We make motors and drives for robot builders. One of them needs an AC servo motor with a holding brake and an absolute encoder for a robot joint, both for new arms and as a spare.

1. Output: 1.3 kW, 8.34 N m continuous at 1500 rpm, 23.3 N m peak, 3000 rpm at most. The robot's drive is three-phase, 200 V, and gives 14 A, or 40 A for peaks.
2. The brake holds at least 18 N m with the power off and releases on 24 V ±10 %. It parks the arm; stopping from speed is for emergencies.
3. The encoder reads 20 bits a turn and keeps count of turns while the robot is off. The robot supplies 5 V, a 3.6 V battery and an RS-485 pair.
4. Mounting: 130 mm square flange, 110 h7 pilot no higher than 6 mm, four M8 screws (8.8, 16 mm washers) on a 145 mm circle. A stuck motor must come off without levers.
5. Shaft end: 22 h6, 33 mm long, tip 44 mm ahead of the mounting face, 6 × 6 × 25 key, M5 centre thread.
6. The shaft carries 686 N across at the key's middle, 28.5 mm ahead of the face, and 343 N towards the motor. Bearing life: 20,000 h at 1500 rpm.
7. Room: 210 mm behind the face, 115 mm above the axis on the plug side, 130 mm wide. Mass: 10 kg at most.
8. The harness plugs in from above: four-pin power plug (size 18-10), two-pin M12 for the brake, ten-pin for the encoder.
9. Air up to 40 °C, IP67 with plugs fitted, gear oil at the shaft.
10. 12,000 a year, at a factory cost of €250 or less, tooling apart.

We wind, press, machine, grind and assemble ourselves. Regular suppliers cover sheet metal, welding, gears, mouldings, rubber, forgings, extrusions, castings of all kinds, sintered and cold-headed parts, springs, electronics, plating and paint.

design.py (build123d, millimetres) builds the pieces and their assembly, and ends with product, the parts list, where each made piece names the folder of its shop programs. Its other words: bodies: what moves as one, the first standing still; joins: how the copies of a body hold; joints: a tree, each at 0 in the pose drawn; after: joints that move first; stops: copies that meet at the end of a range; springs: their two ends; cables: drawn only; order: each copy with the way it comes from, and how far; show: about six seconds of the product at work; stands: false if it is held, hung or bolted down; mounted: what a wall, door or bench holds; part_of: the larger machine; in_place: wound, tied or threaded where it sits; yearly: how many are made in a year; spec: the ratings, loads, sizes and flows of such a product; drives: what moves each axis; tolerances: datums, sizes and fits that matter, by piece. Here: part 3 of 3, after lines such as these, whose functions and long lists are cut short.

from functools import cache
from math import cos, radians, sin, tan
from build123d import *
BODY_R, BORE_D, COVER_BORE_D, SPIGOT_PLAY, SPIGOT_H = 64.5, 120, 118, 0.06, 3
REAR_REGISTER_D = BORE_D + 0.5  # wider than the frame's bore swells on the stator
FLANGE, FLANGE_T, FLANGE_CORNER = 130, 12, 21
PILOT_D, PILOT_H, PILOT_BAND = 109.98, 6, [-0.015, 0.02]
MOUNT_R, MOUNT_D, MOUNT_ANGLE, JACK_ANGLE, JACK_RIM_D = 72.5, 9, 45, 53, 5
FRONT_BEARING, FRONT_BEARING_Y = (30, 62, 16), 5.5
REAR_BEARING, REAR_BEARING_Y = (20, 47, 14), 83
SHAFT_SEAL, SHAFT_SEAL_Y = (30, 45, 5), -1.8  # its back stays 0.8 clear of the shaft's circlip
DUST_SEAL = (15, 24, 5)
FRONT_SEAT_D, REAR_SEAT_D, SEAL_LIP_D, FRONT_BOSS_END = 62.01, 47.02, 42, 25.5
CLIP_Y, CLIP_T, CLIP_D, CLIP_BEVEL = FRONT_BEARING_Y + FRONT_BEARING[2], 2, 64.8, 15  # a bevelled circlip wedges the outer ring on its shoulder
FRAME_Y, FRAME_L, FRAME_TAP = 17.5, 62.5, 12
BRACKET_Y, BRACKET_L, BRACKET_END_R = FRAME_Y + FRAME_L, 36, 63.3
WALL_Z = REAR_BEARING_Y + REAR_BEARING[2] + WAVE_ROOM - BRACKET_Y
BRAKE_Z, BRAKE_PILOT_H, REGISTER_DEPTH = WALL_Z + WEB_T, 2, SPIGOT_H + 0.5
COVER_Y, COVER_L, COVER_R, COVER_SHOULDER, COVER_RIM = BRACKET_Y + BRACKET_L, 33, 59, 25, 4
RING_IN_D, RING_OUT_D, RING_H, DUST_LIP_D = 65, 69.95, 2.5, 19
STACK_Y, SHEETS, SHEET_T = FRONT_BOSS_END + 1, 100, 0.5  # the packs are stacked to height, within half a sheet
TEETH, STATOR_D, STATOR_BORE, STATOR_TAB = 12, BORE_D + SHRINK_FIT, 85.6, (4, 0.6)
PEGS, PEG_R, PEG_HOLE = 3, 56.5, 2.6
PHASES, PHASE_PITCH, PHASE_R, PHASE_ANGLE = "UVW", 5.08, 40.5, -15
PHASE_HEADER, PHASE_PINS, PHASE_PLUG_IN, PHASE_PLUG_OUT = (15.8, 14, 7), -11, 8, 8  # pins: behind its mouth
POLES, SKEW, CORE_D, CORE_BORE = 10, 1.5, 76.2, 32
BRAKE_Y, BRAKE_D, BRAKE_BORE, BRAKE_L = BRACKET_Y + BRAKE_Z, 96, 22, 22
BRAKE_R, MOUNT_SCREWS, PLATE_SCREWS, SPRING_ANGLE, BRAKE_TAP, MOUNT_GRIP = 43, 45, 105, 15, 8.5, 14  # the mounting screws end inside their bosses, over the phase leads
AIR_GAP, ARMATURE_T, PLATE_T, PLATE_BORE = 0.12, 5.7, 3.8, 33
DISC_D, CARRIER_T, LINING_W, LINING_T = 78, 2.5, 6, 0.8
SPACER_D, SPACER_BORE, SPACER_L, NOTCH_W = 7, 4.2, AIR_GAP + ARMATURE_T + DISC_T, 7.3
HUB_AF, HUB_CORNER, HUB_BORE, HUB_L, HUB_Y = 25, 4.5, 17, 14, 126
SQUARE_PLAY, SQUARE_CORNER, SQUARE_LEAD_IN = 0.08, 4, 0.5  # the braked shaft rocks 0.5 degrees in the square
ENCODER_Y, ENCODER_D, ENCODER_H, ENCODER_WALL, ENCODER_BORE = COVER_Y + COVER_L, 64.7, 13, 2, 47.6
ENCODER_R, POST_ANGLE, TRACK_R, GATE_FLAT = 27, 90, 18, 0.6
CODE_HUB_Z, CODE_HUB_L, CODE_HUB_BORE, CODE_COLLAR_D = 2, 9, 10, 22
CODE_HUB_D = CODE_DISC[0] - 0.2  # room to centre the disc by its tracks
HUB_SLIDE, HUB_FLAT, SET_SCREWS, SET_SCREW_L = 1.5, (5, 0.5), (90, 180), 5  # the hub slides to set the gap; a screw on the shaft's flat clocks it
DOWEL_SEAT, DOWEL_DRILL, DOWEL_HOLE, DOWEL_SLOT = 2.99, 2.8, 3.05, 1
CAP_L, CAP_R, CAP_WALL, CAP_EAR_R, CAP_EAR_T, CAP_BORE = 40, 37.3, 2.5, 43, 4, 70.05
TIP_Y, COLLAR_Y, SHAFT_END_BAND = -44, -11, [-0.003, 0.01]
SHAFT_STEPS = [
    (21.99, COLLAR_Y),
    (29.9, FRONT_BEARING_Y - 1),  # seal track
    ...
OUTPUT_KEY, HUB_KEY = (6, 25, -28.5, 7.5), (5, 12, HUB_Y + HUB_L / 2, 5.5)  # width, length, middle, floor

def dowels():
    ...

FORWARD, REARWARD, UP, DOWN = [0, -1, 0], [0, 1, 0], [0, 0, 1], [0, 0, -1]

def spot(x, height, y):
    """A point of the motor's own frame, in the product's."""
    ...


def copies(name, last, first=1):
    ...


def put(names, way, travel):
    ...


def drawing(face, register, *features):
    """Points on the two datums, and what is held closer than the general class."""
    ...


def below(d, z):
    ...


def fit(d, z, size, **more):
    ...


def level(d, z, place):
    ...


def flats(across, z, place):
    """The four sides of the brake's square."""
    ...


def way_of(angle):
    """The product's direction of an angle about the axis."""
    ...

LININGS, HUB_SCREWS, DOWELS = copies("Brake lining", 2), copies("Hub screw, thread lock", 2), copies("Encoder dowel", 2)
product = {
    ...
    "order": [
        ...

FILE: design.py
        # On a mandrel like the shaft's end, the disc's tracks are centred within 0.01, and its zero and the magnet's turned to the first screw, before the glue is cured
        {"group": "code wheel", "steps": [{"put": ["Encoder hub-1"]}, put("Code disc-1", REARWARD, 10), put("Counter magnet-1", REARWARD, 10)]},
        {"group": "board", "steps": [
            {"put": ["Encoder board-1"]}, put("Photodiode array-1", FORWARD, 10), put(copies("Turn sensor", 2), FORWARD, 10),
            put("Encoder controller-1", REARWARD, 10), put("Line driver-1", REARWARD, 10), put("Encoder header-1", REARWARD, 10)]},
        {"group": "lid", "steps": [
            {"put": ["Terminal lid-1"]}, put("Brake receptacle-1", UP, 15), put("Varistor-1", DOWN, 10), put("Brake header-1", DOWN, 15), put("Brake plug-1", DOWN, 10)]},
        {"group": "cap", "steps": [
            {"put": ["Encoder cover-1"]}, put("Encoder gasket-1", UP, 20), put("Encoder receptacle-1", UP, 15), put(copies("Receptacle screw, thread lock", 4), UP, 25)]},
        {"put": ["Front flange-1"]},
        put(["Front bearing inner ring-1", "Front bearing outer ring-1"], REARWARD, 25), put("Bearing circlip-1", REARWARD, 10),
        put("@rotor", REARWARD, 75), put("Shaft circlip-1", FORWARD, 55),  # the inner ring is backed while the shaft is pressed in
        put("Frame O-ring-1", REARWARD, 150), put("@stator", REARWARD, 150), put(copies("Frame screw", 4), FORWARD, 30),
        put(["Phase plug-1", *copies("Phase socket", 3)], way_of(PHASE_ANGLE + 90), PHASE_PLUG_IN), put("@bracket", REARWARD, 90), put(copies("Frame screw", 8, 5), REARWARD, 60),
        # The brake is built in place, shaft down, so the hub is on before the disc
        put("@magnet", REARWARD, 60), put(copies("Brake screw, thread lock", 6, 4), REARWARD, 45), put("Brake hub-1", REARWARD, 40), put("Hub circlip-1", REARWARD, 30),
        put(copies("Brake spring", 6), REARWARD, 20), put("Brake armature-1", REARWARD, 40), put(copies("Brake spacer", 3), REARWARD, 15),
        put("@disc", REARWARD, 35), put("Brake plate-1", REARWARD, 30), put(copies("Brake screw, thread lock", 3), REARWARD, 25),
        put("@cover", REARWARD, 50), put(copies("Seal washer", 3), REARWARD, 30), put(copies("Cover screw, thread lock", 3), REARWARD, 45),

        # A gauge on the brake cover's face holds the disc at its height while the hub's screws are tightened
        put("@code wheel", REARWARD, 15), *[put(screw, way_of(angle), 10) for screw, angle in zip(HUB_SCREWS, SET_SCREWS)],
        put("Encoder body-1", REARWARD, 20), put("@board", REARWARD, 10), put(copies("Board screw, thread lock", 3), REARWARD, 25),
        # The controller then learns the rotor's zero, and the error in each turn, against a master encoder
        put("Encoder plug-1", REARWARD, 10), put("@cap", REARWARD, 35), put(copies("Encoder screw, thread lock", 4), REARWARD, 50),
        put("Lid gasket-1", UP, 20), put("@lid", UP, 30), put(copies("Terminal screw, thread lock", 8, 5), UP, 30),
        put("Shaft seal-1", FORWARD, 50), put("Output key-1", UP, 10), put("Nameplate-1", UP, 10),
    ],
    "show": [
        {"move": {"brake release": AIR_GAP}, "seconds": 0.4},
        {"move": {"shaft": 720}, "seconds": 2.4},
        {"move": {"shaft": 450}, "seconds": 1.2},
        {"move": {"shaft": 0}, "seconds": 1.6},
        {"move": {"brake release": 0}, "seconds": 0.4},
    ],
    "stands": False,
    "mounted": ["Front flange-1"],
    "part_of": "industrial robot",
    "tolerances": {
        "Front flange": drawing(
            below(BORE_D, 0), below(PILOT_D, -PILOT_H / 2),
            fit(PILOT_D, -PILOT_H / 2, PILOT_BAND), fit(FRONT_SEAT_D, CLIP_Y - 8, "JS7", position=0.04, ra=0.8), fit(SHAFT_SEAL[1], SHAFT_SEAL_Y + 2, "H8", position=0.05),
            fit(BORE_D - SPIGOT_PLAY, FRAME_Y + 1, "js7", position=0.04), level(2 * BODY_R - 2, FRAME_Y, 0.05), level(FRONT_SEAT_D - 5, FRONT_BEARING_Y, 0.05)),
        "Frame": drawing(
            below(2 * BODY_R - 4, FRAME_L), below(BORE_D, FRAME_L / 2),
            fit(BORE_D, FRAME_L / 2, "JS7", ra=1.6), fit(BORE_D, REGISTER_DEPTH / 2, "JS7", position=0.03), fit(REAR_REGISTER_D, FRAME_L - 1, "JS7", position=0.03),
            level(2 * BODY_R - 4, 0, 0.05), level(BORE_D - 1, STACK_Y - FRAME_Y, 0.1)),
        "Rear bracket": drawing(
            below(2 * BODY_R - 2, 0), below(REAR_REGISTER_D - SPIGOT_PLAY, -0.8),
            fit(REAR_REGISTER_D - SPIGOT_PLAY, -0.8, "js7"), fit(REAR_SEAT_D, WALL_Z - 8, "JS7", position=0.03, ra=0.8), fit(COVER_BORE_D, BRACKET_L - 2, "JS7", position=0.05),
            level(REAR_SEAT_D - 5, WALL_Z, 0.05), level(BRAKE_D - 20, BRAKE_Z, 0.1), level(COVER_BORE_D + 4, BRACKET_L, 0.05)),
        "Brake cover": drawing(
            below(2 * BRACKET_END_R - 2, 0), below(COVER_BORE_D - SPIGOT_PLAY, -1),
            fit(COVER_BORE_D - SPIGOT_PLAY, -1, "js7"), fit(DUST_SEAL[1], COVER_L - 2, "H8", position=0.05), fit(RING_OUT_D, COVER_L + 1, "js9"), level(2 * TRACK_R, COVER_L, 0.05),
            *[{"at": [*place, COVER_L - 3], "d": DOWEL_SEAT, "size": "JS7", "position": 0.06} for place in dowels()]),
        "Encoder cover": drawing(below(CAP_BORE + 4, 0), below(CAP_BORE, 1.5), fit(CAP_BORE, 1.5, "H9")),
        "Shaft": drawing(
            below(34, CLIP_Y), below(SHAFT_STEPS[2][0], CLIP_Y - 8),
            fit(SHAFT_STEPS[0][0], COLLAR_Y - 6, SHAFT_END_BAND, position=0.02, ra=0.8),
            *[fit(SHAFT_STEPS[k][0], SHAFT_STEPS[k][1] - 6, "js6", position=0.02, ra=0.8) for k in (2, 4, 6, 8, 10)],
            *[fit(SHAFT_STEPS[k][0], SHAFT_STEPS[k][1] - 3, "h8", position=0.03, ra=0.4) for k in (1, 9)],  # seal tracks
            level(34, STACK_Y, 0.05), level(23, REAR_BEARING_Y, 0.1), level(18, HUB_Y, 0.1)),
        # As their dies wear, the stator's sheet grows and the rotor's bore closes
        "Stator lamination": drawing(below(2 * PEG_R, 0), below(STATOR_D, SHEET_T / 2), fit(STATOR_D, SHEET_T / 2, [-0.02, 0.09])),
        "Rotor lamination": drawing(below(CORE_D - 10, 0), below(CORE_BORE, SHEET_T / 2), fit(CORE_BORE, SHEET_T / 2, [-0.04, 0.03])),
        "Brake hub": drawing(below(HUB_BORE + 3, 0), below(HUB_BORE, HUB_L / 2), fit(HUB_BORE, HUB_L / 2, "H7"), *flats(HUB_AF, HUB_L / 2, 0.01)),
        "Friction disc": drawing(below(DISC_D - 10, 0), below(DISC_D, CARRIER_T / 2), *flats(HUB_AF + SQUARE_PLAY, CARRIER_T / 2, 0.02)),
        "Encoder hub": drawing(below(CODE_HUB_D, 0), below(CODE_HUB_BORE, 6), fit(CODE_HUB_BORE, 6, "H7")),
        "Encoder body": drawing(below(ENCODER_BORE + 4, 0), None, level(ENCODER_D - 3, ENCODER_H, 0.1)),
        # With the ground disc, these two set the brake's air gap to 0.03 either way
        "Brake spacer": drawing(below(SPACER_D - 1.6, 0), None, level(SPACER_D - 1.6, SPACER_L, 0.01)),
        "Brake armature": drawing(below(2 * BRAKE_R, 0), None, level(2 * BRAKE_R, ARMATURE_T, 0.01)),
    },
    "spec": {
        "grams": 9000,
        "size": [FLANGE, None, None], "volts": 200, "watts": 1300, "rpm": 3000, "ip": 67,
        "mates": [["Front flange-1", f"PCD {2 * MOUNT_R:g}"]],
        "loads": [
            {"on": "Shaft-1", "newtons": 686, "way": [0, 0, -1], "at": spot(0, 0, OUTPUT_KEY[2])},
            {"on": "Shaft-1", "newtons": 343, "way": REARWARD, "at": spot(0, 0, TIP_Y)},
            {"joint": "shaft", "newton_metres": 23.3},
        ],
    },
}
